**Hand-over after customer visit: small guided air cylinder**

The customer builds assembly stations for a large manufacturer and faces price talks every year. They need a compact guided pneumatic cylinder to stop, push and lift small parts. It works between two end positions only. They expect 10,000 a year. It is a mid-priced product: they will pay for a slide that runs true, but each price round will ask for savings.

**What it must do**
- Double-acting, 10 mm bore, 5 mm stroke (+0.5/-0).
- 47 N theoretical push at 6 bar and 63 N at 8 bar.
- Up to 1.7 m/s with nothing attached.
- Carry 0.3 kg, centred about 10 mm ahead of the tool face, throttled to 0.45 m/s.
- The tool may twist about the stroke axis by no more than 0.2° either way from play.

**Where it goes**
- At most 38 mm wide, 35 mm long retracted and 20 mm high, without air fittings.
- Under 45 g, because some units ride on other slides.
- Indoors, -10 to +60 °C, filtered air at 1.5 to 8 bar, proof pressure 12 bar.

**What it must fit**
- Two M4 screws 23 mm apart, either down through the top or from behind. From behind they sit 12 mm above the base.
- The tool is held by two M3 screws 11 mm apart.
- M3 air fittings with 3 mm studs and gaskets, both on top.
- The customer's 4 mm round magnetic switches, without brackets, sensing both end positions.

Their fitters change seals at the bench with hand tools, and want to keep doing so.

Our shop turns, mills, grinds and assembles. We have regular suppliers for castings, extrusions, plastics and rubber, sheet metal, sintered parts, heat treatment and coatings, and the usual catalogue houses.

The designer's answer:

## What the 5 mm stroke has to survive

The bore gives 78.5 mm²: 47 N at 6 bar, 63 N at 8. A 4 mm rod leaves 66 mm² for the return, so it pulls 40 N at 6 bar.

The stops set the structure. With about 13 g moving and 0.3 kg carried at 0.45 m/s, the energy is ½ × 0.313 × 0.45² = 0.032 J. The bare slide at 1.7 m/s brings 0.019 J. I design for 0.035 J at 8 bar, with an estimated peak of 430 N, still to be tested.

## Keeping the tool from twisting

Small plain bearings run with up to 0.05 mm of clearance. The limit of 0.2° (0.0035 rad) therefore needs a base of about 14 mm.

| Layout | Result at the brief's limits |
|---|---|
| Piston rod with flats | Needs flats about 14 mm wide, more than the bore |
| One guide straight above the piston rod | 7 to the axis + 5 to the top of the bore + 1 wall + 8 bush + 1 wall = 22 mm high; limit 20 |
| Two 7.1 mm pistons that also guide | Same area, but not the 10 mm bore asked for, and twice the piston seals, rod seals and caps |
| One piston between two guide rods | Chosen: 0.05 / 23 = 0.0022 rad, or 0.125° |

The rods sit 23 mm apart, in line with the mounting holes. Each side strip holds a bush in front and a mounting hole behind. Width is 23 + 8 for the bushes + 2 × 1 mm of wall = 33 mm. A retracted rod ends 12.2 mm behind the front face and the mounting hole starts at 13.35 mm.

## Thirty millimetres, front to back

A cap at each end would add a second leak path and separate the rod's bearing from the bore. I make the front wall part of the body and close the rear only. Rod-seal pocket, bearing seat, bore and cap seat are then bored in one chucking.

From the front face: 0.7 lip, 2.1 rod seal, 3 rod sleeve, 5.2 travel, 1.3 pad, 5.7 piston set, 1.3 pad, 2.7 cap, 1 circlip and 1 lip make 24 mm. A 1 mm gap and a 5 mm yoke make 30 mm.

Travel is 5.2 mm because I expect the stack to vary by ±0.2 mm. At 8 bar each pad gives another 0.05 mm.

## Soft stops inside the bore

Each end has a polyurethane pad, 9 mm outside, 5.4 inside and 1.3 thick. Its area is 40.7 mm², so 430 N is about 11 MPa. It stands 0.7 mm above its hub and should give about 0.27 mm. The yoke gap is 1 mm, so the yoke never becomes the stop.

The rear stop loads the circlip. The groove ledge, 11.4 over 11 mm, has 7.0 mm²: 430 / 7.0 = 61 MPa on a full ring, and an estimated 85 MPa with the clip's gap and tolerances. The 1 mm lip carries 430 / (π × 11.4 × 1) = 12 MPa in shear. Proof pressure alone loads it less: 1.2 MPa × 86.6 mm² = 104 N.

The piston rod is weakest around its 2.6 mm counterbore, with 7.1 mm². Screw preload of up to 1,360 N brings 192 MPa there, and a stop adds up to 61 MPa. The sum, 253 MPa, is above the yield of annealed 303, about 240, so cold-drawn bar must be specified.

## Guides at full reach

Extended, 7 mm of rod remains in each 10 mm bush, about 6.5 mm of it bearing. The payload then acts 21.4 mm ahead of the bearing edge: 3 N × 21.4 / 6.5 = 10 N at the rear and 13 N at the front, shared by two bushes. Even on 1 mm of length, 6.5 / (6 × 1) = 1.1 MPa at 0.45 m/s is 0.5 MPa·m/s; oil-filled bronze takes about 1.8.

Recesses in the yoke are larger than the rod ends. The bushes align the rods first, then the screws clamp them.

## Ports and switches around a 10 mm bore

The switch slots are 10.3 mm apart with 1.35 mm of metal to the bore. The ports use the rib between them. A 1 mm drilling feeds each chamber where no seal runs. At 1.7 m/s air moves through it at 1.7 × 100 = 170 m/s, half the speed of sound.

The rear port leaves 0.35 mm above the cap seat, so full thread ends at 3.15 mm: enough for the stated stud and gasket. A body 20 mm high would allow deeper ports, but would use up nearly all the mass reserve.

The mounting counterbores are 2.5 mm deep. Sinking the 4 mm screw heads fully would cut into the rear M4 threads. The heads stand 1.5 mm proud, 18.5 mm above the base.

A ring magnet on the piston passes 1.85 mm from the slots. I estimate 8 mT at the centre of a slot, against about 3 mT needed.

## Pieces at 10,000 a year

| Piece | Material | Process and what it asks |
|---|---|---|
| Body | aluminium 6063-T6 | Extruded with both slots, sawn, milled, bored, honed, anodised; constant outer section |
| Yoke | aluminium 6061-T6 | Milled from flat bar on two faces, anodised |
| Guide rods, piston and rod | stainless steel 303 | Turned and ground; key sockets broached over pilot holes |
| Magnet retainer | aluminium 6061-T6 | Turned, bore reamed |
| Rear cap | aluminium 6061-T6 | Turned, anodised |
| Wear ring | acetal (POM) | Moulded, with the gate scar below the running surface |
| End pads | TPU | Moulded, gated at the rim |
| Label | PET | Die-cut |
| Guide bushes 6×8×10, rod sleeve 4×8×3 | sintered bronze | Bought, pressed in on sizing mandrels |
| Magnet, seals, circlip, screws | neodymium, NBR and TPU, steel | Bought |

Milling the body from solid would mean cutting two undercut slots each time. A die casting risks pores in the honed bore.

## Assembly and seal changes

1. Press in the bushes and sleeve. Fold the rod seal into its pocket from the front.
2. Bond the magnet to its retainer. Build the piston set and slide it in from the rear. Its 10.3 mm seal clears the 10.5 mm cap seat and the rear drilling.
3. Screw the guide rods loosely to the yoke, slide them in and retract. Tighten the outer screws, then the centre one, with keys holding the rods from behind.
4. Fit cap and circlip, test, and apply the label.

For service, the circlip comes out, and an M2.5 screw in the cap's boss draws the cap. The centre screw is then undone against a key in the piston, and the piston set leaves through the rear. With the yoke off, the rod seal comes out through the front, with the sleeve in place. The unit has no cables of its own. Switch leads run rearward in the open slots, and both hoses leave from the top.

## Check against the brief

| Target | Verdict |
|---|---|
| Stroke 5 +0.5/-0 | Not shown: 5.0 to 5.5 mm on the expected stack, with no reserve; the pieces' tolerances must be added up before release |
| 47 N / 63 N push | Met before friction |
| 1.7 m/s bare | To be tested |
| 0.3 kg at 0.45 m/s | 0.032 J against 0.035 J; pad life to be tested |
| Twist 0.2° | Met: 0.125° |
| 38 × 35 × 20 mm | Met: 33.1 with label × 30 × 17; 18.5 high over top screws |
| Under 45 g | Met: about 40 g, 27 fixed and 13 moving |
| 1.5 to 8 bar, 12 bar proof | Starting pressure and leakage to be tested |
| -10 to +60 °C | To be tested |
| M4, M3 and switch interfaces | Met; switching to be tested |
| Seal change with hand tools | Met, with fitting cones for the piston seal and the rod's end |
| Mid price | Not costed; quotes are needed, and savings to offer in the price rounds |

Limits and open points:
- Extended, the tool can nod by up to 0.05 / 6.5 = 0.44°, because only 6.5 mm of each rod then bears in its bush. A longer rod would reach the mounting hole when retracted.
- One unthrottled stroke with the payload brings 63 N × 5.2 mm = 0.33 J, far outside the rating. Throttles are compulsory, and the label, still blank, must say so.
- At the tightest bush fit, the 1 mm side wall may yield slightly at one spot. It must get thicker: the body is 33 mm wide, the limit 38.
- The piston rod's end presses on the yoke with up to 250 MPa from preload, and a rearward stop adds up to 79. Together, 329 MPa exceeds the yield of 6061-T6, about 275, so the contact may settle: it needs a hard seat in the yoke, wider than the rod's end. The screw's remaining grip, an estimated 580 N against up to 430 N at a front stop, is to be tested.
- Fittings with studs longer than 3 mm may bottom before they seal.
- Without air, only friction holds the yoke. The customer must say whether a lifted part may drop; if not, the ports need pilot-operated check valves.

design.py (build123d, millimetres) builds the pieces and their assembly, and ends with product, the parts list, where each made piece names the folder of its shop programs. Its other words: bodies: what moves as one, the first standing still; joins: how the copies of a body hold; joints: a tree, each at 0 in the pose drawn; flexible: thin and springy; stops: copies that meet at the end of a range; order: each copy with the way it comes from, and how far; show: about six seconds of the product at work; stands: false if it is held, hung or bolted down; mounted: what a wall, door or bench holds; yearly: how many are made in a year; spec: the ratings, loads, sizes and flows of such a product; drives: what moves each axis; tools: tool points with their payload; tolerances: datums, sizes and fits that matter, by piece.

FILE: design.py
"""Compact guided air cylinder: double-acting, 10 mm bore, 5 mm stroke, plain-bearing guide, drawn retracted."""
from math import cos, pi, radians, tan

from build123d import *


# x runs across the body, y along the stroke (front face at 0, yoke toward -y), z up from the base.

# Cylinder
BORE, STROKE = 10, 5
TRAVEL = STROKE + 0.2  # from pad to pad: the stroke is held to +0.5/0
AXIS_Z = 7
GUIDE_PITCH = 23  # guide rods, mounting holes and rear threads
WORKING_BAR, MOST_BAR, PROOF_BAR = 6, 8, 12
IMPACT_NEWTONS = 430  # the most that a stop takes, with 0.035 J at 8 bar

# Fits: clearance comes off the shaft, interference goes on it; all sizes hold after anodising
RUNNING = 0.03
PRESS = 0.03  # the bushes, r7 in H7
LIGHT_PRESS = 0.027  # the magnet retainer, s6 in H7
SLIP = 0.05
GLUE_GAP = 0.3  # an elastic bond line, which lets the hub grow inside the brittle magnet
LEAD_ANGLE, STATIC_LEAD_ANGLE, LIP_LEAD_ANGLE = 30, 20, 15  # lead-ins, from the axis: for a bush, an O-ring, a moving seal

# ISO metric coarse threads
M2_5, M3, M4 = 2.5, 3, 4
PITCH = {M2_5: 0.45, M3: 0.5, M4: 0.7}
CORE = {M2_5: 2.05, M3: 2.5, M4: 3.3}
SINK = {M2_5: 2.7, M3: 3.6, M4: 4.4}
DRILL_POINT = 140

# Body
BODY_W, BODY_L, BODY_H = 33, 24, 17
BODY_CORNER = 0.4
EDGE = 0.2
SLOT_PITCH, SLOT_D, SLOT_MOUTH, SLOT_Z, SLOT_LIP = 10.3, 4.2, 3.5, 13.7, 0.25  # C-slots for 4 mm round cylinder switches
MOUNT_Y, MOUNT_D = 15.5, 4.3  # for ISO 4762 M4 cap screws
MOUNT_SINK_D, MOUNT_SINK_DEPTH, MOUNT_SINK_R = 8, 2.5, 0.5
REAR_THREAD_Z = 12  # M4 mounting threads, from the rear face into the mounting holes
PORT_YS = (8.5, 19.7)  # M3 air ports: retract, extend
PORT_THREAD, PORT_DEPTH = 3.65, 4.4  # to the tip of a tap with one pitch of lead: 3.15 of full thread, for a 3 mm stud and its gasket
FEED_D, FEED_AHEAD = 1, 0.7  # drillings into the chambers, ahead of each port's axis, where no seal touches them
WIPER_HOLE_D, FRONT_LIP, ROD_SEAL_ROOM = 5.8, 0.7, 2.1  # the rod seal is folded in and picked out through this hole
BORE_END_Y = 17.5  # from here a cone opens out to the cap seat
CAP_SEAT_D, CAP_MOUTH_D = 10.5, 11.2  # the seat clears the 10.3 piston seal, the mouth of its cone the 11 O-ring
CLIP_BORE_D, CLIP_GROOVE_D, CLIP_GROOVE_W, CLIP_LIP = 11, 11.4, 1.1, 1  # DIN 472 groove, with a longer lip for aluminium
GUIDE_CLEAR_D, GUIDE_CLEAR_L, VENT_D = 6.5, 14, 4  # room behind each bush, and its vent to the rear, which passes a 3 mm hexagon key
SEAT_LEAD = 0.3

# Bearings: oil-filled bronze, bore F7 as sold; pressed into H7 seats on an m5 sizing mandrel, they end 0 to 0.02 over the size drawn
GUIDE_D, BUSH_D, BUSH_L = 6, 8, 10
ROD_D, SLEEVE_D, SLEEVE_L = 4, 8, 3
BUSH_CHAMFER = 0.2

# Yoke
YOKE_W, YOKE_H, YOKE_T = 32, 10, 5
YOKE_GAP = 1
YOKE_CORNER, YOKE_FRONT_EDGE = 0.5, 0.35
TOOL_PAD_W, TOOL_PAD_H = 14.8, 0.15
TOOL_PITCH = 11  # two M3 threads for the tool
GUIDE_SINK_D, GUIDE_SINK_DEPTH, GUIDE_HOLE_D = 7.5, 3, 4.3
ROD_SINK_D, ROD_SINK_DEPTH, ROD_HOLE_D = 5, 2, 2.7
RECESS_DEPTH, GUIDE_RECESS_D, ROD_RECESS_D = 0.7, 6.1, 4.3  # with play, so that the bearings align the rods before the screws are tightened

# Screws with ISO 10664 six-lobe sockets: thread, length, head diameter and height, socket over points and flanks, its depth
GUIDE_SCREW = (M4, 8, 7, 2.8, 3.95, 2.85, 1.7)  # T20, tightened to 1.8 N m
ROD_SCREW = (M2_5, 12, 4.5, 1.85, 2.4, 1.75, 1.1)  # T8, tightened to 0.6 N m: 580 N or more is left after settling
SOCKET_ANGLE = 120  # the countersink at each socket's mouth

# Piston set
PAD_D, PAD_BORE, PAD_T = 9, 5.4, 1.3  # 92 Shore A, free to bulge
PAD_HUB_H, PAD_BARB_D = 0.6, 5.8  # each pad is stretched over a barbed hub
PAD_GROOVE_W, PAD_GROOVE_DEPTH = 0.8, 0.25  # lets air under a seated pad
MAGNET_D, MAGNET_BORE, MAGNET_T = 9, 7, 1
RETAINER_FLANGE, RETAINER_HUB, RETAINER_BORE, RETAINER_GRIP, HUB_CHAMFER = 0.8, 1.1, 4.2, 2.2, 0.15
PISTON_D, PISTON_LAND = 9.7, 0.5  # the front land; the rear one is thicker, since it backs a pad
WEAR_D, WEAR_W, WEAR_GAP = 9.9, 0.8, 1.2  # stands 0.1 proud of the piston's lands
WEAR_SEAT_D, WEAR_SEAT_W = 7.5, 0.9
WEAR_FLAT_X = 4.5  # a flat over the split keeps the gate's scar off the bore
PISTON_GROOVE_D, PISTON_GROOVE_W = 6.5, 1.7
BREAK = 0.1  # small edges

# Rods. Each thread starts at the bottom of a counterbore, so that its screw has a length to stretch over and stays tight
GUIDE_L, GUIDE_NOSE = 13.9, 0.15  # clears the mounting screw with the rear pad pressed in
GUIDE_TAPPING = (M4, 4.2, 2.5, 8.2, 9.5)  # thread; counterbore and its depth; depth tapped and drilled
ROD_TAPPING = (M2_5, 2.6, 5.7, 10.8, 11.6)
ROD_CHAMFER, ROD_NOSE = 0.3, 0.1
GUIDE_KEY, PISTON_KEY = 3.05, 2.55  # ISO 4762 sockets for 3 and 2.5 mm ISO 2936 hexagon keys, which hold each rod from the rear while its screw is tightened
KEY_DEPTH, KEY_PILOT, KEY_CHIP_ROOM = 2.5, 0.05, 0.8  # the pilot hole is this much over the flats, and this much deeper

# Seals, cap and circlip
ROD_SEAL_D, ROD_SEAL_L, WIPER_D, WIPER_L = 7, 2, 5.4, 0.6
LIP_GRIP, ROD_GRIP, LIP_T, LIP_L, LIP_TIP, HEEL_PLAY = 0.15, 0.1, 0.35, 1.1, 0.3, 0.1
PISTON_SEAL_W, PISTON_SEAL_GRIP, BEAD_W, BEAD_H = 1.4, 0.05, 0.3, 0.3  # its grip on the groove's root; a bead inside and outside
FOLD_DS, FOLD_W, FOLD_DEPTH = (7.6, 9.1), 0.3, 1.05  # a fold from each side
CAP_CORD, CAP_GROOVE_D, CAP_GROOVE_W, CAP_LAND = 1, 9, 1.3, 0.5  # O-ring squeezed 25%
CAP_T, CAP_CHAMFER = 2.7, 0.15
CAP_BOSS_D, CAP_BOSS_H, PULLER_THREAD, PULLER_DRILL = 4, 1.8, 2.5, 3.2  # a grip inside the circlip, tapped M2.5 to draw the cap out
CLIP_T, CLIP_BACK, CLIP_TIP, CLIP_LUG_D, CLIP_EYE_D, CLIP_EYE_R, CLIP_EYE_ANGLE = 1, 1.5, 0.9, 2.5, 1.2, 3.9, 36

# Label on the right side, unprinted
LABEL_L, LABEL_H, LABEL_T, LABEL_R = 11.5, 10, 0.1, 0.5
LABEL_Y, LABEL_Z = 17.6, 9.2

# Places along the stroke
GUIDE_XS = (-GUIDE_PITCH / 2, GUIDE_PITCH / 2)
TOOL_XS = (-TOOL_PITCH / 2, TOOL_PITCH / 2)
TOOL_FACE_Y = -YOKE_GAP - YOKE_T
ROD_END_Y = -YOKE_GAP - RECESS_DEPTH
SLEEVE_Y = FRONT_LIP + ROD_SEAL_ROOM
FLOOR_Y = SLEEVE_Y + SLEEVE_L
FRONT_PAD_Y = FLOOR_Y + TRAVEL
RETAINER_Y = FRONT_PAD_Y + PAD_T
MAGNET_Y = RETAINER_Y + RETAINER_FLANGE
PISTON_Y = MAGNET_Y + RETAINER_HUB
PISTON_GROOVE_Y = PISTON_Y + WEAR_SEAT_W + PISTON_LAND
FLANK_Y = BODY_L - CLIP_LIP  # the groove's loaded flank: air and the rear pad keep cap and circlip against it
CLIP_GROOVE_Y = FLANK_Y - CLIP_GROOVE_W
CLIP_Y = FLANK_Y - CLIP_T
CAP_Y = CLIP_Y - CAP_T
REAR_PAD_Y = CAP_Y - PAD_T

# Places along the piston, from the rod's tapped end
ROD_L = PISTON_Y - ROD_END_Y
PISTON_GROOVE_Z = PISTON_GROOVE_Y - ROD_END_Y
PISTON_FACE_Z = REAR_PAD_Y - ROD_END_Y
PISTON_L = PISTON_FACE_Z + PAD_HUB_H

BASE = (Align.CENTER, Align.CENTER, Align.MIN)
HANGING = (Align.CENTER, Align.CENTER, Align.MAX)


def across(y, x=0, z=AXIS_Z):
    """A place on an axis of the stroke, its z pointing to the rear."""
    return Location((x, y, z), (-90, 0, 0))


def facing(y, x=0, turn=0):
    """A place on an axis of the stroke, its z pointing to the front."""
    return Location((x, y, AXIS_Z), (90, 0, turn))


def half_section(*points):
    """Half the section of a round piece or bore, from (diameter, z) corners."""
    with BuildSketch(Plane.XZ) as section:
        Polygon(*[(d / 2, z) for d, z in points], align=None)
    return section.sketch


def cone(small, large, angle):
    """The length of a cone between two diameters, at an angle from its axis."""
    return (large - small) / 2 / tan(radians(angle))


def tapped_end(thread, bore, bore_depth, tapped, drilled):
    """Corners of a counterbored, tapped hole in the end z = 0, from the drill's point out to the mouth."""
    core, point = CORE[thread], DRILL_POINT / 2
    return [(0, drilled + cone(0, core, point)), (core, drilled), (core, tapped), (thread, tapped),
            (thread, bore_depth + cone(thread, bore, point)), (bore, bore_depth), (bore, BREAK / 2), (bore + BREAK, 0)]


def pad_hub(face, way):
    """Corners of the barbed hub for an end pad, from its root on the face z to its top."""
    return [(PAD_BORE, face), (PAD_BARB_D, face + way * (PAD_HUB_H - EDGE)), (PAD_BARB_D - 2 * EDGE, face + way * PAD_HUB_H)]


def key_socket(key, pilot_depth):
    """A hexagon socket below z = 0, with its countersink and its pilot hole."""
    pilot, mouth = key + KEY_PILOT, key + 2 * ROD_CHAMFER
    with BuildPart() as socket:
        revolve(half_section((0, 0), (mouth, 0), (pilot, (pilot - mouth) / 2), (pilot, -pilot_depth), (0, -pilot_depth - cone(0, pilot, DRILL_POINT / 2))), Axis.Z)
        with BuildSketch():
            RegularPolygon(key / 2, 6, major_radius=False)
        extrude(amount=-KEY_DEPTH)
    return socket.part


def body_profile():
    """The extruded section, with both sensor slots."""
    with BuildSketch() as profile:
        Rectangle(BODY_W, BODY_H, align=(Align.CENTER, Align.MIN))
        chamfer(profile.vertices(), BODY_CORNER)
        with Locations((-SLOT_PITCH / 2, SLOT_Z), (SLOT_PITCH / 2, SLOT_Z)):
            Circle(SLOT_D / 2, mode=Mode.SUBTRACT)
            Rectangle(SLOT_MOUTH, BODY_H, align=(Align.CENTER, Align.MIN), mode=Mode.SUBTRACT)
        fillet(profile.vertices().group_by(Axis.Y)[-1].sort_by(Axis.X)[1:-1], SLOT_LIP)
    return profile.sketch


def make_body():
    """One extruded block: the front wall is part of it, and the bore opens to the rear."""
    sleeve_mouth = SLEEVE_D + 2 * EDGE
    with BuildPart() as cylinder_bore:  # from the front: wiper hole, seal pocket, sleeve seat, bore, cap seat, circlip groove
        revolve(half_section(
            (0, 0), (WIPER_HOLE_D + 2 * SEAT_LEAD, 0), (WIPER_HOLE_D, SEAT_LEAD), (WIPER_HOLE_D, FRONT_LIP), (ROD_SEAL_D, FRONT_LIP),
            (ROD_SEAL_D, SLEEVE_Y), (SLEEVE_D, SLEEVE_Y), (SLEEVE_D, FLOOR_Y - cone(SLEEVE_D, sleeve_mouth, LEAD_ANGLE)), (sleeve_mouth, FLOOR_Y),
            (BORE, FLOOR_Y), (BORE, BORE_END_Y), (CAP_SEAT_D, BORE_END_Y + cone(BORE, CAP_SEAT_D, LIP_LEAD_ANGLE)),
            (CAP_SEAT_D, CLIP_GROOVE_Y - cone(CAP_SEAT_D, CAP_MOUTH_D, STATIC_LEAD_ANGLE)), (CAP_MOUTH_D, CLIP_GROOVE_Y),
            (CLIP_GROOVE_D, CLIP_GROOVE_Y), (CLIP_GROOVE_D, FLANK_Y), (CLIP_BORE_D, FLANK_Y),
            (CLIP_BORE_D, BODY_L - SEAT_LEAD), (CLIP_BORE_D + 2 * SEAT_LEAD * tan(radians(LEAD_ANGLE)), BODY_L), (0, BODY_L)), Axis.Z)
    with BuildPart() as guide_bore:  # bush seat with its shoulder, room for the rod, vent
        revolve(half_section(
            (0, 0), (BUSH_D + 2 * SEAT_LEAD, 0), (BUSH_D, SEAT_LEAD), (BUSH_D, BUSH_L), (GUIDE_CLEAR_D, BUSH_L),
            (GUIDE_CLEAR_D, GUIDE_CLEAR_L), (VENT_D, GUIDE_CLEAR_L), (VENT_D, BODY_L - EDGE), (VENT_D + 2 * EDGE, BODY_L), (0, BODY_L)), Axis.Z)
    sink_z = BODY_H - MOUNT_SINK_DEPTH
    with BuildPart() as mounting_hole:
        revolve(half_section(
            (0, 0), (MOUNT_D, 0), (MOUNT_D, sink_z - EDGE), (MOUNT_D + 2 * EDGE, sink_z), (MOUNT_SINK_D, sink_z),
            (MOUNT_SINK_D, BODY_H - EDGE), (MOUNT_SINK_D + 2 * EDGE, BODY_H), (0, BODY_H)), Axis.Z)
        fillet(mounting_hole.edges().filter_by_position(Axis.Z, sink_z, sink_z).sort_by(SortBy.LENGTH)[-1], MOUNT_SINK_R)

    with BuildPart() as body:
        extrude(Plane.XZ * body_profile(), amount=BODY_L, dir=(0, 1, 0))
        chamfer(body.faces().filter_by(Axis.Y).edges(), EDGE)
        with Locations(across(0)):
            add(cylinder_bore.part, mode=Mode.SUBTRACT)
        with Locations(*[across(0, x) for x in GUIDE_XS]):
            add(guide_bore.part, mode=Mode.SUBTRACT)
        with Locations(*[(x, MOUNT_Y, 0) for x in GUIDE_XS]):
            add(mounting_hole.part, mode=Mode.SUBTRACT)
        with Locations(*[across(BODY_L, x, REAR_THREAD_Z) for x in GUIDE_XS]):
            CounterSinkHole(M4 / 2, SINK[M4] / 2, BODY_L - MOUNT_Y, 90)
        with Locations(*[(0, y, BODY_H) for y in PORT_YS]):
            CounterSinkHole(M3 / 2, SINK[M3] / 2, PORT_THREAD, 90)
            Hole(CORE[M3] / 2, PORT_DEPTH)
        with Locations(*[(0, y - FEED_AHEAD, BODY_H) for y in PORT_YS]):
            Hole(FEED_D / 2, BODY_H - AXIS_Z)
    return body.part


def make_yoke():
    """Rear face on z = 0, tool face up."""
    end_z = YOKE_T - TOOL_PAD_H
    with BuildPart() as yoke:
        with BuildSketch() as outline:
            Rectangle(YOKE_W, YOKE_H)
            chamfer(outline.vertices(), YOKE_CORNER)
        extrude(amount=YOKE_T)
        chamfer(yoke.edges().group_by(Axis.Z)[-1], YOKE_FRONT_EDGE)
        chamfer(yoke.edges().group_by(Axis.Z)[0], EDGE)
        with BuildSketch(Plane.XY.offset(end_z)):  # the ends stand back, so that the tool bears on the pad only
            Rectangle(YOKE_W, YOKE_H)
            Rectangle(TOOL_PAD_W, YOKE_H, mode=Mode.SUBTRACT)
        extrude(amount=TOOL_PAD_H, mode=Mode.SUBTRACT)
        with Locations(*[(x, 0, end_z) for x in GUIDE_XS]):
            CounterSinkHole(GUIDE_SINK_D / 2, GUIDE_SINK_D / 2 + EDGE, GUIDE_SINK_DEPTH - TOOL_PAD_H, 90)
            Hole(GUIDE_HOLE_D / 2)
        with Locations((0, 0, YOKE_T)):
            CounterSinkHole(ROD_SINK_D / 2, ROD_SINK_D / 2 + EDGE, ROD_SINK_DEPTH, 90)
            Hole(ROD_HOLE_D / 2)
        with Locations(*[(x, 0, YOKE_T) for x in TOOL_XS]):
            CounterSinkHole(M3 / 2, SINK[M3] / 2, YOKE_T, 90)
        with BuildSketch():  # recesses for the rod ends
            with Locations(*[(x, 0) for x in GUIDE_XS]):
                Circle(GUIDE_RECESS_D / 2)
            Circle(ROD_RECESS_D / 2)
        extrude(amount=RECESS_DEPTH, mode=Mode.SUBTRACT)
        chamfer(yoke.edges(Select.LAST).group_by(Axis.Z)[0], SEAT_LEAD)
    return yoke.part


def make_guide_rod():
    """Tapped end on z = 0; the pilot of the key socket runs into the tapped hole, and gives the chips a way out."""
    d = GUIDE_D - RUNNING
    socket = key_socket(GUIDE_KEY, GUIDE_L / 2)
    with BuildPart() as rod:
        revolve(half_section(
            *tapped_end(*GUIDE_TAPPING), (d - 2 * GUIDE_NOSE, 0), (d, GUIDE_NOSE),
            (d, GUIDE_L - ROD_CHAMFER), (d - 2 * ROD_CHAMFER, GUIDE_L), (0, GUIDE_L)), Axis.Z)
        with Locations((0, 0, GUIDE_L)):
            add(socket, mode=Mode.SUBTRACT)
    return rod.part


def rod_outline():
    """Corners of the ground piston rod: lead-in for the rod seal, running surface, raised seat for the magnet retainer."""
    d, seat, seat_z = ROD_D - RUNNING, RETAINER_BORE + LIGHT_PRESS, ROD_L - RETAINER_GRIP
    nose = d - 2 * ROD_NOSE
    return [(nose, 0), (d, cone(nose, d, LIP_LEAD_ANGLE)), (d, seat_z - cone(d, seat, LIP_LEAD_ANGLE)), (seat, seat_z), (seat, ROD_L)]


def make_piston_and_rod():
    """Turned in one, so that no joint leaks or works loose. From z = 0: rod, wear ring seat, land, seal groove, land, hub for the rear pad."""
    land_z, groove_end = ROD_L + WEAR_SEAT_W, PISTON_GROOVE_Z + PISTON_GROOVE_W
    socket = key_socket(PISTON_KEY, KEY_DEPTH + KEY_CHIP_ROOM)
    with BuildPart() as piston:
        revolve(half_section(
            *tapped_end(*ROD_TAPPING), *rod_outline(),
            (WEAR_SEAT_D - 2 * EDGE, ROD_L), (WEAR_SEAT_D, ROD_L + EDGE), (WEAR_SEAT_D, land_z), (PISTON_D - 2 * BREAK, land_z), (PISTON_D, land_z + BREAK),
            (PISTON_D, PISTON_GROOVE_Z), (PISTON_GROOVE_D, PISTON_GROOVE_Z), (PISTON_GROOVE_D, groove_end), (PISTON_D, groove_end),
            (PISTON_D, PISTON_FACE_Z - EDGE), (PISTON_D - 2 * EDGE, PISTON_FACE_Z), *pad_hub(PISTON_FACE_Z, 1), (0, PISTON_L)), Axis.Z)
        with Locations((0, 0, PISTON_L)):
            add(socket, mode=Mode.SUBTRACT)
    return piston.part


def make_magnet_retainer():
    """Pad face on z = 0, with the pad's hub below it; the magnet's hub above it bears on the piston."""
    hub, top = MAGNET_BORE - GLUE_GAP, RETAINER_FLANGE + RETAINER_HUB
    with BuildPart() as retainer:
        revolve(half_section(
            (RETAINER_BORE, -PAD_HUB_H), *reversed(pad_hub(0, -1)), (PAD_D, 0), (PAD_D, RETAINER_FLANGE), (hub, RETAINER_FLANGE),
            (hub, top - HUB_CHAMFER), (hub - 2 * HUB_CHAMFER, top), (RETAINER_BORE + 2 * SEAT_LEAD, top), (RETAINER_BORE, top - SEAT_LEAD)), Axis.Z)
    return retainer.part


def cap_rim():
    """Corners of the cap's rim from its inner face: the rear land is a cone, which stops on the seat's cone 0.2 past its working place."""
    front, rear, groove_end = CAP_SEAT_D - SLIP, CLIP_BORE_D - SLIP, CAP_LAND + CAP_GROOVE_W
    return [(front - 2 * CAP_CHAMFER, 0), (front, CAP_CHAMFER), (front, groove_end), (rear, groove_end + cone(front, rear, STATIC_LEAD_ANGLE)), (rear, CAP_T)]


def make_rear_cap():
    """Inner face on z = 0, boss up."""
    top, core, sink = CAP_T + CAP_BOSS_H, CORE[M2_5], SINK[M2_5]
    thread_end, hole_end = top - PULLER_THREAD, top - PULLER_DRILL
    with BuildPart() as cap:
        revolve(half_section(
            (0, 0), *cap_rim(), (CAP_BOSS_D, CAP_T), (CAP_BOSS_D, top - EDGE), (CAP_BOSS_D - 2 * EDGE, top),
            (sink, top), (M2_5, top - (sink - M2_5) / 2), (M2_5, thread_end), (core, thread_end), (core, hole_end),
            (0, hole_end - cone(0, core, DRILL_POINT / 2))), Axis.Z)
        with BuildSketch(Plane.XY.offset(CAP_LAND)):
            Circle(CLIP_BORE_D / 2)
            Circle(CAP_GROOVE_D / 2, mode=Mode.SUBTRACT)
        extrude(amount=CAP_GROOVE_W, mode=Mode.SUBTRACT)
    return cap.part


def plain_bush(bore, seat, length):
    with BuildPart() as bush:
        Cylinder((seat + PRESS) / 2, length, align=BASE)
        Hole(bore / 2)
        chamfer(bush.edges().filter_by(GeomType.CIRCLE), BUSH_CHAMFER)
    return bush.part


def make_guide_bush():
    return plain_bush(GUIDE_D, BUSH_D, BUSH_L)


def make_rod_sleeve():
    return plain_bush(ROD_D, SLEEVE_D, SLEEVE_L)


def make_wear_ring():
    """Split, so that air passes it and it can grow when warm."""
    with BuildPart() as ring:
        with BuildSketch():
            Circle(WEAR_D / 2)
            Circle(WEAR_SEAT_D / 2, mode=Mode.SUBTRACT)
            Rectangle(BORE, WEAR_GAP, align=(Align.MIN, Align.CENTER), mode=Mode.SUBTRACT)
            with Locations((WEAR_FLAT_X, 0)):
                Rectangle(BORE, BORE, align=(Align.MIN, Align.CENTER), mode=Mode.SUBTRACT)
        extrude(amount=WEAR_W)
    return ring.part


def make_end_pad():
    """An air groove across each face, so that it goes in either way; drawn free."""
    with BuildPart() as pad:
        Cylinder(PAD_D / 2, PAD_T, align=BASE)
        Hole(PAD_BORE / 2)
        Box(BORE, PAD_GROOVE_W, 2 * PAD_GROOVE_DEPTH, mode=Mode.SUBTRACT)
        with Locations((0, 0, PAD_T)):
            Box(PAD_GROOVE_W, BORE, 2 * PAD_GROOVE_DEPTH, mode=Mode.SUBTRACT)
    return pad.part


def make_label():
    with BuildPart() as label:
        with BuildSketch():
            RectangleRounded(LABEL_L, LABEL_H, LABEL_R)
        extrude(amount=LABEL_T)
    return label.part


def make_ring_magnet():
    with BuildPart() as magnet:
        Cylinder(MAGNET_D / 2, MAGNET_T, align=BASE)
        Hole(MAGNET_BORE / 2)
        chamfer(magnet.edges().filter_by(GeomType.CIRCLE), BREAK)
    return magnet.part


def make_piston_seal():
    """A Z section, middle plane on z = 0: a fold from each side makes a soft spring between the two beads, and pressure spreads it; drawn free."""
    inner, outer = PISTON_GROOVE_D - 2 * PISTON_SEAL_GRIP, BORE + 2 * LIP_GRIP
    side, bead = PISTON_SEAL_W / 2, BEAD_W / 2
    foot, head = inner + 2 * BEAD_H, outer - 2 * BEAD_H
    with BuildPart() as seal:
        revolve(half_section((inner, bead), (inner, -bead), (foot, -side), (head, -side), (outer, -bead), (outer, bead), (head, side), (foot, side)), Axis.Z)
        for d, way in zip(FOLD_DS, (-1, 1)):
            mouth, root = way * side, way * (side - FOLD_DEPTH)
            revolve(half_section((d - FOLD_W, mouth), (d - FOLD_W / 2, root), (d + FOLD_W / 2, root), (d + FOLD_W, mouth)), Axis.Z, mode=Mode.SUBTRACT)
    return seal.part


def make_cap_seal():
    with BuildPart() as ring:
        Torus((CAP_GROOVE_D + CAP_CORD) / 2, CAP_CORD / 2)
    return ring.part


def make_rod_seal():
    """Heel on z = 0, wiper below it, and two lips that open toward the pressure; drawn free."""
    heel, middle = ROD_D + 2 * HEEL_PLAY, (ROD_D + ROD_SEAL_D) / 2
    root_z, tip_z = ROD_SEAL_L - LIP_L, ROD_SEAL_L - LIP_TIP
    with BuildPart() as seal:
        revolve(half_section(
            (ROD_D - ROD_GRIP, -WIPER_L), (ROD_D + LIP_T, -WIPER_L), (WIPER_D, 0), (ROD_SEAL_D, 0),
            (ROD_SEAL_D, root_z), (ROD_SEAL_D + 2 * LIP_GRIP, tip_z), (ROD_SEAL_D, ROD_SEAL_L), (ROD_SEAL_D - 2 * LIP_T, ROD_SEAL_L),
            (middle + LIP_T, root_z), (middle - LIP_T, root_z),
            (ROD_D + 2 * LIP_T, ROD_SEAL_L), (ROD_D, ROD_SEAL_L), (ROD_D - 2 * ROD_GRIP, tip_z), (heel, root_z), (heel, 0)), Axis.Z)
    return seal.part


def make_circlip():
    """DIN 472, as it sits in its groove."""
    outer = CLIP_GROOVE_D / 2
    with BuildPart() as clip:
        with BuildSketch():
            Circle(outer)
            with Locations(((CLIP_BACK - CLIP_TIP) / 2, 0)):
                Circle(outer - (CLIP_BACK + CLIP_TIP) / 2, mode=Mode.SUBTRACT)
            reach = CLIP_GROOVE_D * tan(radians(CLIP_EYE_ANGLE))
            Polygon((0, 0), (CLIP_GROOVE_D, -reach), (CLIP_GROOVE_D, reach), align=None, mode=Mode.SUBTRACT)
            with PolarLocations(CLIP_EYE_R, 2, -CLIP_EYE_ANGLE, 4 * CLIP_EYE_ANGLE):
                Circle(CLIP_LUG_D / 2)
                Rectangle(CLIP_LUG_D, CLIP_LUG_D, align=(Align.MIN, Align.CENTER))
                Circle(CLIP_EYE_D / 2, mode=Mode.SUBTRACT)
            Circle(outer, mode=Mode.INTERSECT)
        extrude(amount=CLIP_T)
    return clip.part


def six_lobe_screw(thread, length, head_d, head_h, points, flanks, depth):
    """Underside of the head on z = 0, shank toward -z."""
    lobe_r = points / 10
    lobe, valley = Vector(points / 2 - lobe_r, 0), Vector(flanks / 2, 0).rotate(Axis.Z, 30)
    valley_r = ((lobe - valley).length ** 2 - lobe_r ** 2) / (2 * lobe_r - flanks + 2 * lobe.X * cos(radians(30)))  # tangent to the lobes
    joint = lobe + (valley + valley.normalized() * valley_r - lobe).normalized() * lobe_r
    before = Vector(joint.X, -joint.Y)
    with BuildPart() as screw:
        Cylinder(head_d / 2, head_h, align=BASE)
        fillet(screw.edges().sort_by(Axis.Z)[-1], head_d / 15)
        with Locations((0, 0, -length)):
            Cylinder(thread / 2, length, align=BASE)
        chamfer(screw.edges().sort_by(Axis.Z)[0], PITCH[thread] / 2)
        with BuildSketch(Plane.XY.offset(head_h)):
            with BuildLine():
                for angle in range(0, 360, 60):
                    ThreePointArc(*[p.rotate(Axis.Z, angle) for p in (before, Vector(points / 2, 0), joint)])
                    ThreePointArc(*[p.rotate(Axis.Z, angle) for p in (joint, valley, before.rotate(Axis.Z, 60))])
            make_face()
        extrude(amount=-depth, mode=Mode.SUBTRACT)
        with Locations((0, 0, head_h)):
            Cone(0, lobe.X, cone(0, 2 * lobe.X, SOCKET_ANGLE / 2), align=HANGING, mode=Mode.SUBTRACT)
        with Locations((0, 0, head_h - depth)):
            Cone(0, flanks / 2 - BREAK, cone(0, flanks - 2 * BREAK, DRILL_POINT / 2), align=HANGING, mode=Mode.SUBTRACT)
    return screw.part


def make_guide_screw():
    return six_lobe_screw(*GUIDE_SCREW)


def make_rod_screw():
    return six_lobe_screw(*ROD_SCREW)


if __name__ == "__main__":
    guide_bush, guide_rod, guide_screw, end_pad = make_guide_bush(), make_guide_rod(), make_guide_screw(), make_end_pad()
    assembly = Compound(children=[
        Location() * make_body(),  # Body-1
        *[across(0, x) * guide_bush for x in GUIDE_XS],  # Guide bush
        across(FRONT_LIP) * make_rod_seal(),  # Rod seal-1
        across(SLEEVE_Y) * make_rod_sleeve(),  # Rod sleeve-1
        across(CAP_Y) * make_rear_cap(),  # Rear cap-1
        across(CAP_Y + CAP_LAND + CAP_GROOVE_W / 2) * make_cap_seal(),  # Cap seal-1
        across(CLIP_Y) * Rot(Z=90) * make_circlip(),  # Circlip-1
        Location((BODY_W / 2, LABEL_Y, LABEL_Z), (90, 90, 0)) * make_label(),  # Label-1
        across(ROD_END_Y) * make_piston_and_rod(),  # Piston and rod-1
        across(RETAINER_Y) * make_magnet_retainer(),  # Magnet retainer-1
        across(MAGNET_Y) * make_ring_magnet(),  # Ring magnet-1
        across(PISTON_Y) * make_wear_ring(),  # Wear ring-1
        across(PISTON_GROOVE_Y + PISTON_GROOVE_W / 2) * make_piston_seal(),  # Piston seal-1
        *[across(y) * end_pad for y in (FRONT_PAD_Y, REAR_PAD_Y)],  # End pad
        *[across(ROD_END_Y, x) * guide_rod for x in GUIDE_XS],  # Guide rod
        facing(-YOKE_GAP) * make_yoke(),  # Yoke-1
        *[facing(TOOL_FACE_Y + GUIDE_SINK_DEPTH, x, turn) * guide_screw for x, turn in zip(GUIDE_XS, (20, 5))],  # Guide screw, thread lock
        facing(TOOL_FACE_Y + ROD_SINK_DEPTH, 0, 20) * make_rod_screw(),  # Rod screw, thread lock-1
    ])


def thread(d, start, end, male=False):
    return {"male": male, "d": d, "pitch": PITCH[d], "from": list(start), "to": list(end)}


def under_axis(d, y):
    """The lowest point of a diameter of the cylinder."""
    return [0, y, AXIS_Z - d / 2]


def push(bar):
    """Newtons on the full piston face."""
    return round(bar / 10 * pi * BORE ** 2 / 4)


FRONT, REAR = [0, -1, 0], [0, 1, 0]
GUIDE_SCREWS, ROD_SCREWS = ["Guide screw, thread lock-1", "Guide screw, thread lock-2"], ["Rod screw, thread lock-1"]

# Supply: filtered air at 1.5 to 8 bar from an outside 5/2 valve; the rear port extends, the front port retracts.
# The unit has no electrics and no cables: the user's 24 V switches go into the slots and sense the ring magnet.
product = {
    "name": "Compact guided pneumatic cylinder, 10 mm bore, 5 mm stroke",
    "yearly": 10000,
    "pieces": {
        "Body": {"folder": "body", "material": "aluminium 6063-T6", "finish": "aluminium"},
        "Yoke": {"folder": "yoke", "material": "aluminium 6061-T6", "finish": "aluminium"},
        "Guide rod": {"folder": "guide_rod", "material": "stainless steel 303", "finish": "stainless steel"},
        "Piston and rod": {"folder": "piston", "material": "stainless steel 303", "finish": "stainless steel"},
        "Magnet retainer": {"folder": "magnet_retainer", "material": "aluminium 6061-T6", "finish": "aluminium"},
        "Rear cap": {"folder": "rear_cap", "material": "aluminium 6061-T6", "finish": "aluminium"},
        "Guide bush": {"bought": "oil-filled sintered bronze plain bush 6x8x10, bore F7, outside r7", "material": "sintered bronze", "finish": "bronze", "grams": 1.4},
        "Rod sleeve": {"bought": "oil-filled sintered bronze plain bush 4x8x3, bore F7, outside r7", "material": "sintered bronze", "finish": "bronze", "grams": 0.75},
        "Wear ring": {"folder": "wear_ring", "material": "acetal (POM)", "finish": "white plastic"},
        "End pad": {"folder": "end_pad", "material": "TPU", "finish": "#d9b85c plastic"},
        "Label": {"folder": "label", "material": "PET", "finish": "#eceef0 plastic"},
        "Ring magnet": {"bought": "NdFeB ring magnet 9x7x1, N45, nickel-plated, axial", "material": "neodymium", "finish": "nickel", "grams": 0.2},
        # The seals are drawn free; in place they are pressed in by bore and rod
        "Piston seal": {"bought": "pneumatic double-acting piston seal, low-friction Z profile 10x6.5x1.4, NBR 70 Shore A, 12 bar, greased",
                        "material": "rubber NBR", "finish": "black rubber", "grams": 0.07},
        "Cap seal": {"bought": f"ORING {CAP_GROOVE_D}x{CAP_CORD}", "material": "rubber NBR", "finish": "black rubber"},  # 70 Shore A
        "Rod seal": {"bought": "pneumatic rod lip seal with wiper 4x7x2, snap-in, polyurethane 85 Shore A, 12 bar, greased",
                     "material": "TPU", "finish": "#2d6fb0 plastic", "grams": 0.06},
        "Circlip": {"bought": "DIN 472 internal circlip 11x1", "material": "spring steel", "finish": "blackened steel", "grams": 0.3, "flexible": True},
        "Guide screw, thread lock": {"bought": "low head screw M4x8, six-lobe T20, 8.8, pre-coated", "material": "steel", "finish": "zinc steel", "grams": 1.35,
                                     "threads": [thread(M4, (0, 0, 0), (0, 0, -GUIDE_SCREW[1]), male=True)]},
        "Rod screw, thread lock": {"bought": "ISO 14580 screw M2.5x12, six-lobe T8, 8.8, pre-coated", "material": "steel", "finish": "zinc steel", "grams": 0.55,
                                   "threads": [thread(M2_5, (0, 0, 0), (0, 0, -ROD_SCREW[1]), male=True)]},
    },
    "bodies": {
        "housing": ["Body-1"],
        "slide": ["Yoke-1", "Guide rod-1", "Guide rod-2", "Piston and rod-1", "Magnet retainer-1", "Ring magnet-1", "Wear ring-1",
                  "Piston seal-1", "End pad-1", "End pad-2", *GUIDE_SCREWS, *ROD_SCREWS],
    },
    "joins": [
        ["Guide bush-1", "Body-1", "press"], ["Guide bush-2", "Body-1", "press"], ["Rod sleeve-1", "Body-1", "press"],
        ["Circlip-1", "Body-1", "snap"],
        ["Ring magnet-1", "Magnet retainer-1", "glue"],  # elastic MS polymer adhesive, 35 Shore A; no rigid glue
        ["Label-1", "Body-1", "glue"],  # self-adhesive
        ["End pad-1", "Magnet retainer-1", "press"], ["End pad-2", "Piston and rod-1", "press"],  # stretched over a barb, which holds them
        ["Magnet retainer-1", "Piston and rod-1", "press"],
    ],
    "joints": [{"name": "stroke", "type": "slide", "on": "housing", "moves": "slide", "at": [0, 0, AXIS_Z], "axis": FRONT, "range": [0, TRAVEL]}],
    # At 8 bar each pad gives 0.05, which adds to the stroke
    "stops": [{"joint": "stroke", "at": 0, "between": ["End pad-2", "Rear cap-1"]},
              {"joint": "stroke", "at": TRAVEL, "between": ["End pad-1", "Rod sleeve-1"]}],
    # The ratings are the push at 6 and 8 bar before friction; it pulls with 40 and 53 N, and the speed is for the bare yoke
    "drives": [{"joint": "stroke", "by": ["Body-1", "Piston and rod-1"], "rated": push(WORKING_BAR), "peak": push(MOST_BAR), "speed": 1700, "brake": False}],
    "tools": [{"on": "Yoke-1", "at": [0, TOOL_FACE_Y, AXIS_Z], "payload_kg": 0.3}],
    "order": [
        {"put": ["Body-1"]},
        {"put": ["Guide bush-1", "Guide bush-2"], "from": FRONT, "travel": 12},  # all three bushes on sizing mandrels
        {"put": ["Rod sleeve-1"], "from": REAR, "travel": 24},
        {"put": ["Rod seal-1"], "from": FRONT, "travel": 5},  # folded, and let spring into its pocket
        {"group": "retainer", "steps": [
            {"put": ["Magnet retainer-1"]},
            {"put": ["Ring magnet-1"], "from": REAR, "travel": 4}]},
        {"group": "piston set", "steps": [
            {"put": ["Piston and rod-1"]},
            {"put": ["Piston seal-1"], "from": REAR, "travel": 5},  # over a fitting cone
            {"put": ["Wear ring-1"], "from": FRONT, "travel": 18},
            {"put": ["@retainer"], "from": FRONT, "travel": 18},  # pressed home against the piston
            {"put": ["End pad-1"], "from": FRONT, "travel": 16},
            {"put": ["End pad-2"], "from": REAR, "travel": 4}]},
        {"put": ["@piston set"], "from": REAR, "travel": 28},  # with a fitting cone on the rod's end
        {"group": "yoke set", "steps": [  # the rods stand on two keys in a nest, and their screws are run in snug
            {"put": ["Guide rod-1", "Guide rod-2"]},
            {"put": ["Yoke-1"], "from": FRONT, "travel": 6},
            {"put": GUIDE_SCREWS, "from": FRONT, "travel": 14}]},
        {"put": ["@yoke set"], "from": FRONT, "travel": 15},  # once the bushes have aligned the rods, the screws are tightened against keys in the vents
        {"put": ROD_SCREWS, "from": FRONT, "travel": 16},  # against a key in the piston
        {"group": "cap", "steps": [{"put": ["Rear cap-1"]}, {"put": ["Cap seal-1"], "from": FRONT, "travel": 4}]},
        {"put": ["@cap"], "from": REAR, "travel": 7},
        {"put": ["Circlip-1"], "from": REAR, "travel": 5},
        {"put": ["Label-1"], "from": [1, 0, 0], "travel": 5},
    ],
    "show": [
        {"move": {"stroke": TRAVEL}, "seconds": 1.2}, {"move": {"stroke": TRAVEL}, "seconds": 0.5}, {"move": {"stroke": 0}, "seconds": 1.2},
        *[{"move": {"stroke": end}, "seconds": seconds} for end in (TRAVEL, 0, TRAVEL, 0) for seconds in (0.35, 0.4)],
    ],
    "tolerances": {
        "Body": {"general": "ISO 2768-mK", "datums": [[0, BODY_L / 2, 0], [0, 0, BODY_H - 2], [BODY_W / 2, BODY_L / 4, AXIS_Z]],
                 "features": [{"at": under_axis(BORE, FRONT_PAD_Y), "size": "H8", "ra": 0.4},
                              {"at": under_axis(ROD_SEAL_D, FRONT_LIP + ROD_SEAL_ROOM / 2), "size": "H8", "ra": 0.8},
                              {"at": under_axis(SLEEVE_D, FLOOR_Y - SLEEVE_L / 2), "size": "H7", "position": 0.04},
                              {"at": under_axis(CAP_SEAT_D, CAP_Y + CAP_LAND), "size": "H8", "ra": 0.8},
                              {"at": under_axis(CLIP_GROOVE_D, CLIP_Y + CLIP_T / 2), "size": "H11"},
                              {"at": under_axis(CLIP_BORE_D, FLANK_Y + SEAT_LEAD), "size": "H9"},
                              *[{"at": under_axis(d, y), "place": 0.03} for d, y in (
                                  (PAD_D, FLOOR_Y), (CLIP_GROOVE_D - BREAK, CLIP_GROOVE_Y), (CLIP_GROOVE_D - EDGE, FLANK_Y))],
                              {"at": [0, PORT_YS[1] + FEED_AHEAD, BODY_H - PORT_DEPTH], "place": 0.05},
                              *[{"at": [x, BUSH_L / 2, AXIS_Z - BUSH_D / 2], "size": "H7", "position": 0.02} for x in GUIDE_XS]]},
        "Yoke": {"general": "ISO 2768-fH", "datums": [[0, YOKE_H / 2 - 1, 0], [0, YOKE_H / 2, YOKE_T / 2], [YOKE_W / 2, 0, YOKE_T / 2]],
                 "features": [*[{"at": [x, GUIDE_RECESS_D / 2, RECESS_DEPTH - EDGE], "size": "JS10", "position": 0.05} for x in GUIDE_XS],
                              *[{"at": [x, d / 2 - ROD_CHAMFER, RECESS_DEPTH], "place": 0.02} for x, d in (
                                  (0, ROD_RECESS_D), *[(x, GUIDE_RECESS_D) for x in GUIDE_XS])]]},
        "Guide rod": {"general": "ISO 2768-fH", "features": [{"at": [(GUIDE_D - RUNNING) / 2, 0, GUIDE_L / 2], "size": [0, 0.008], "ra": 0.4}]},
        "Piston and rod": {"general": "ISO 2768-fH",
                           "features": [{"at": [(ROD_D - RUNNING) / 2, 0, ROD_L / 2], "size": [0, 0.008], "ra": 0.2},
                                        {"at": [(RETAINER_BORE + LIGHT_PRESS) / 2, 0, ROD_L - RETAINER_GRIP / 2], "size": "h6"},
                                        {"at": [WEAR_SEAT_D / 2, 0, ROD_L + WEAR_SEAT_W / 2], "size": "h9"},
                                        {"at": [PISTON_D / 2, 0, PISTON_GROOVE_Z - EDGE], "size": "h9"},
                                        {"at": [PISTON_GROOVE_D / 2, 0, PISTON_GROOVE_Z + PISTON_GROOVE_W / 2], "size": "h9", "ra": 0.8}]},
        "Wear ring": {"features": [{"at": [-d / 2, 0, WEAR_W / 2], "size": [-0.05, 0.05]} for d in (WEAR_SEAT_D, WEAR_D)]},
        "Magnet retainer": {"general": "ISO 2768-fH", "features": [{"at": [RETAINER_BORE / 2, 0, RETAINER_FLANGE], "size": "H7"}]},
        "Rear cap": {"general": "ISO 2768-fH", "datums": [[CAP_BOSS_D, 0, CAP_T]],
                     "features": [{"at": [(CAP_SEAT_D - SLIP) / 2, 0, CAP_LAND - BREAK], "size": "h9"},
                                  {"at": [CAP_GROOVE_D / 2, 0, CAP_LAND + CAP_GROOVE_W / 2], "size": "js9", "ra": 0.8},
                                  {"at": [(CLIP_BORE_D - SLIP) / 2, 0, CAP_T - BREAK], "size": "h9"},
                                  {"at": [CAP_BOSS_D, 0, 0], "place": 0.03}]},
    },
    "stands": False,
    "mounted": ["Body-1"],
    "spec": {
        "size": [BODY_W, BODY_L - TOOL_FACE_Y, BODY_H],
        "grams": 38,
        "celsius": [-10, 60],
        "mates": [["Body-1", "M3"], ["Body-1", "M4"], ["Yoke-1", "M3"]],
        "loads": [{"in": "Body-1", "bar": PROOF_BAR}, {"joint": "stroke", "newtons": push(MOST_BAR)},
                  {"on": "Rear cap-1", "newtons": IMPACT_NEWTONS, "way": REAR}],
        "flows": [  # each way ends in a closed chamber, which fills and exhausts through its one port
            {"of": "air", "bar": MOST_BAR, "in": [0, PORT_YS[0], BODY_H - 1], "out": [0, FLOOR_Y + 2, AXIS_Z - 3.5], "bore": 0.8},
            {"of": "air", "bar": MOST_BAR, "in": [0, PORT_YS[1], BODY_H - 1], "out": under_axis(BORE - EDGE, CAP_Y - PAD_T / 3), "open": {"stroke": TRAVEL}, "bore": 0.8},
        ],
    },
}
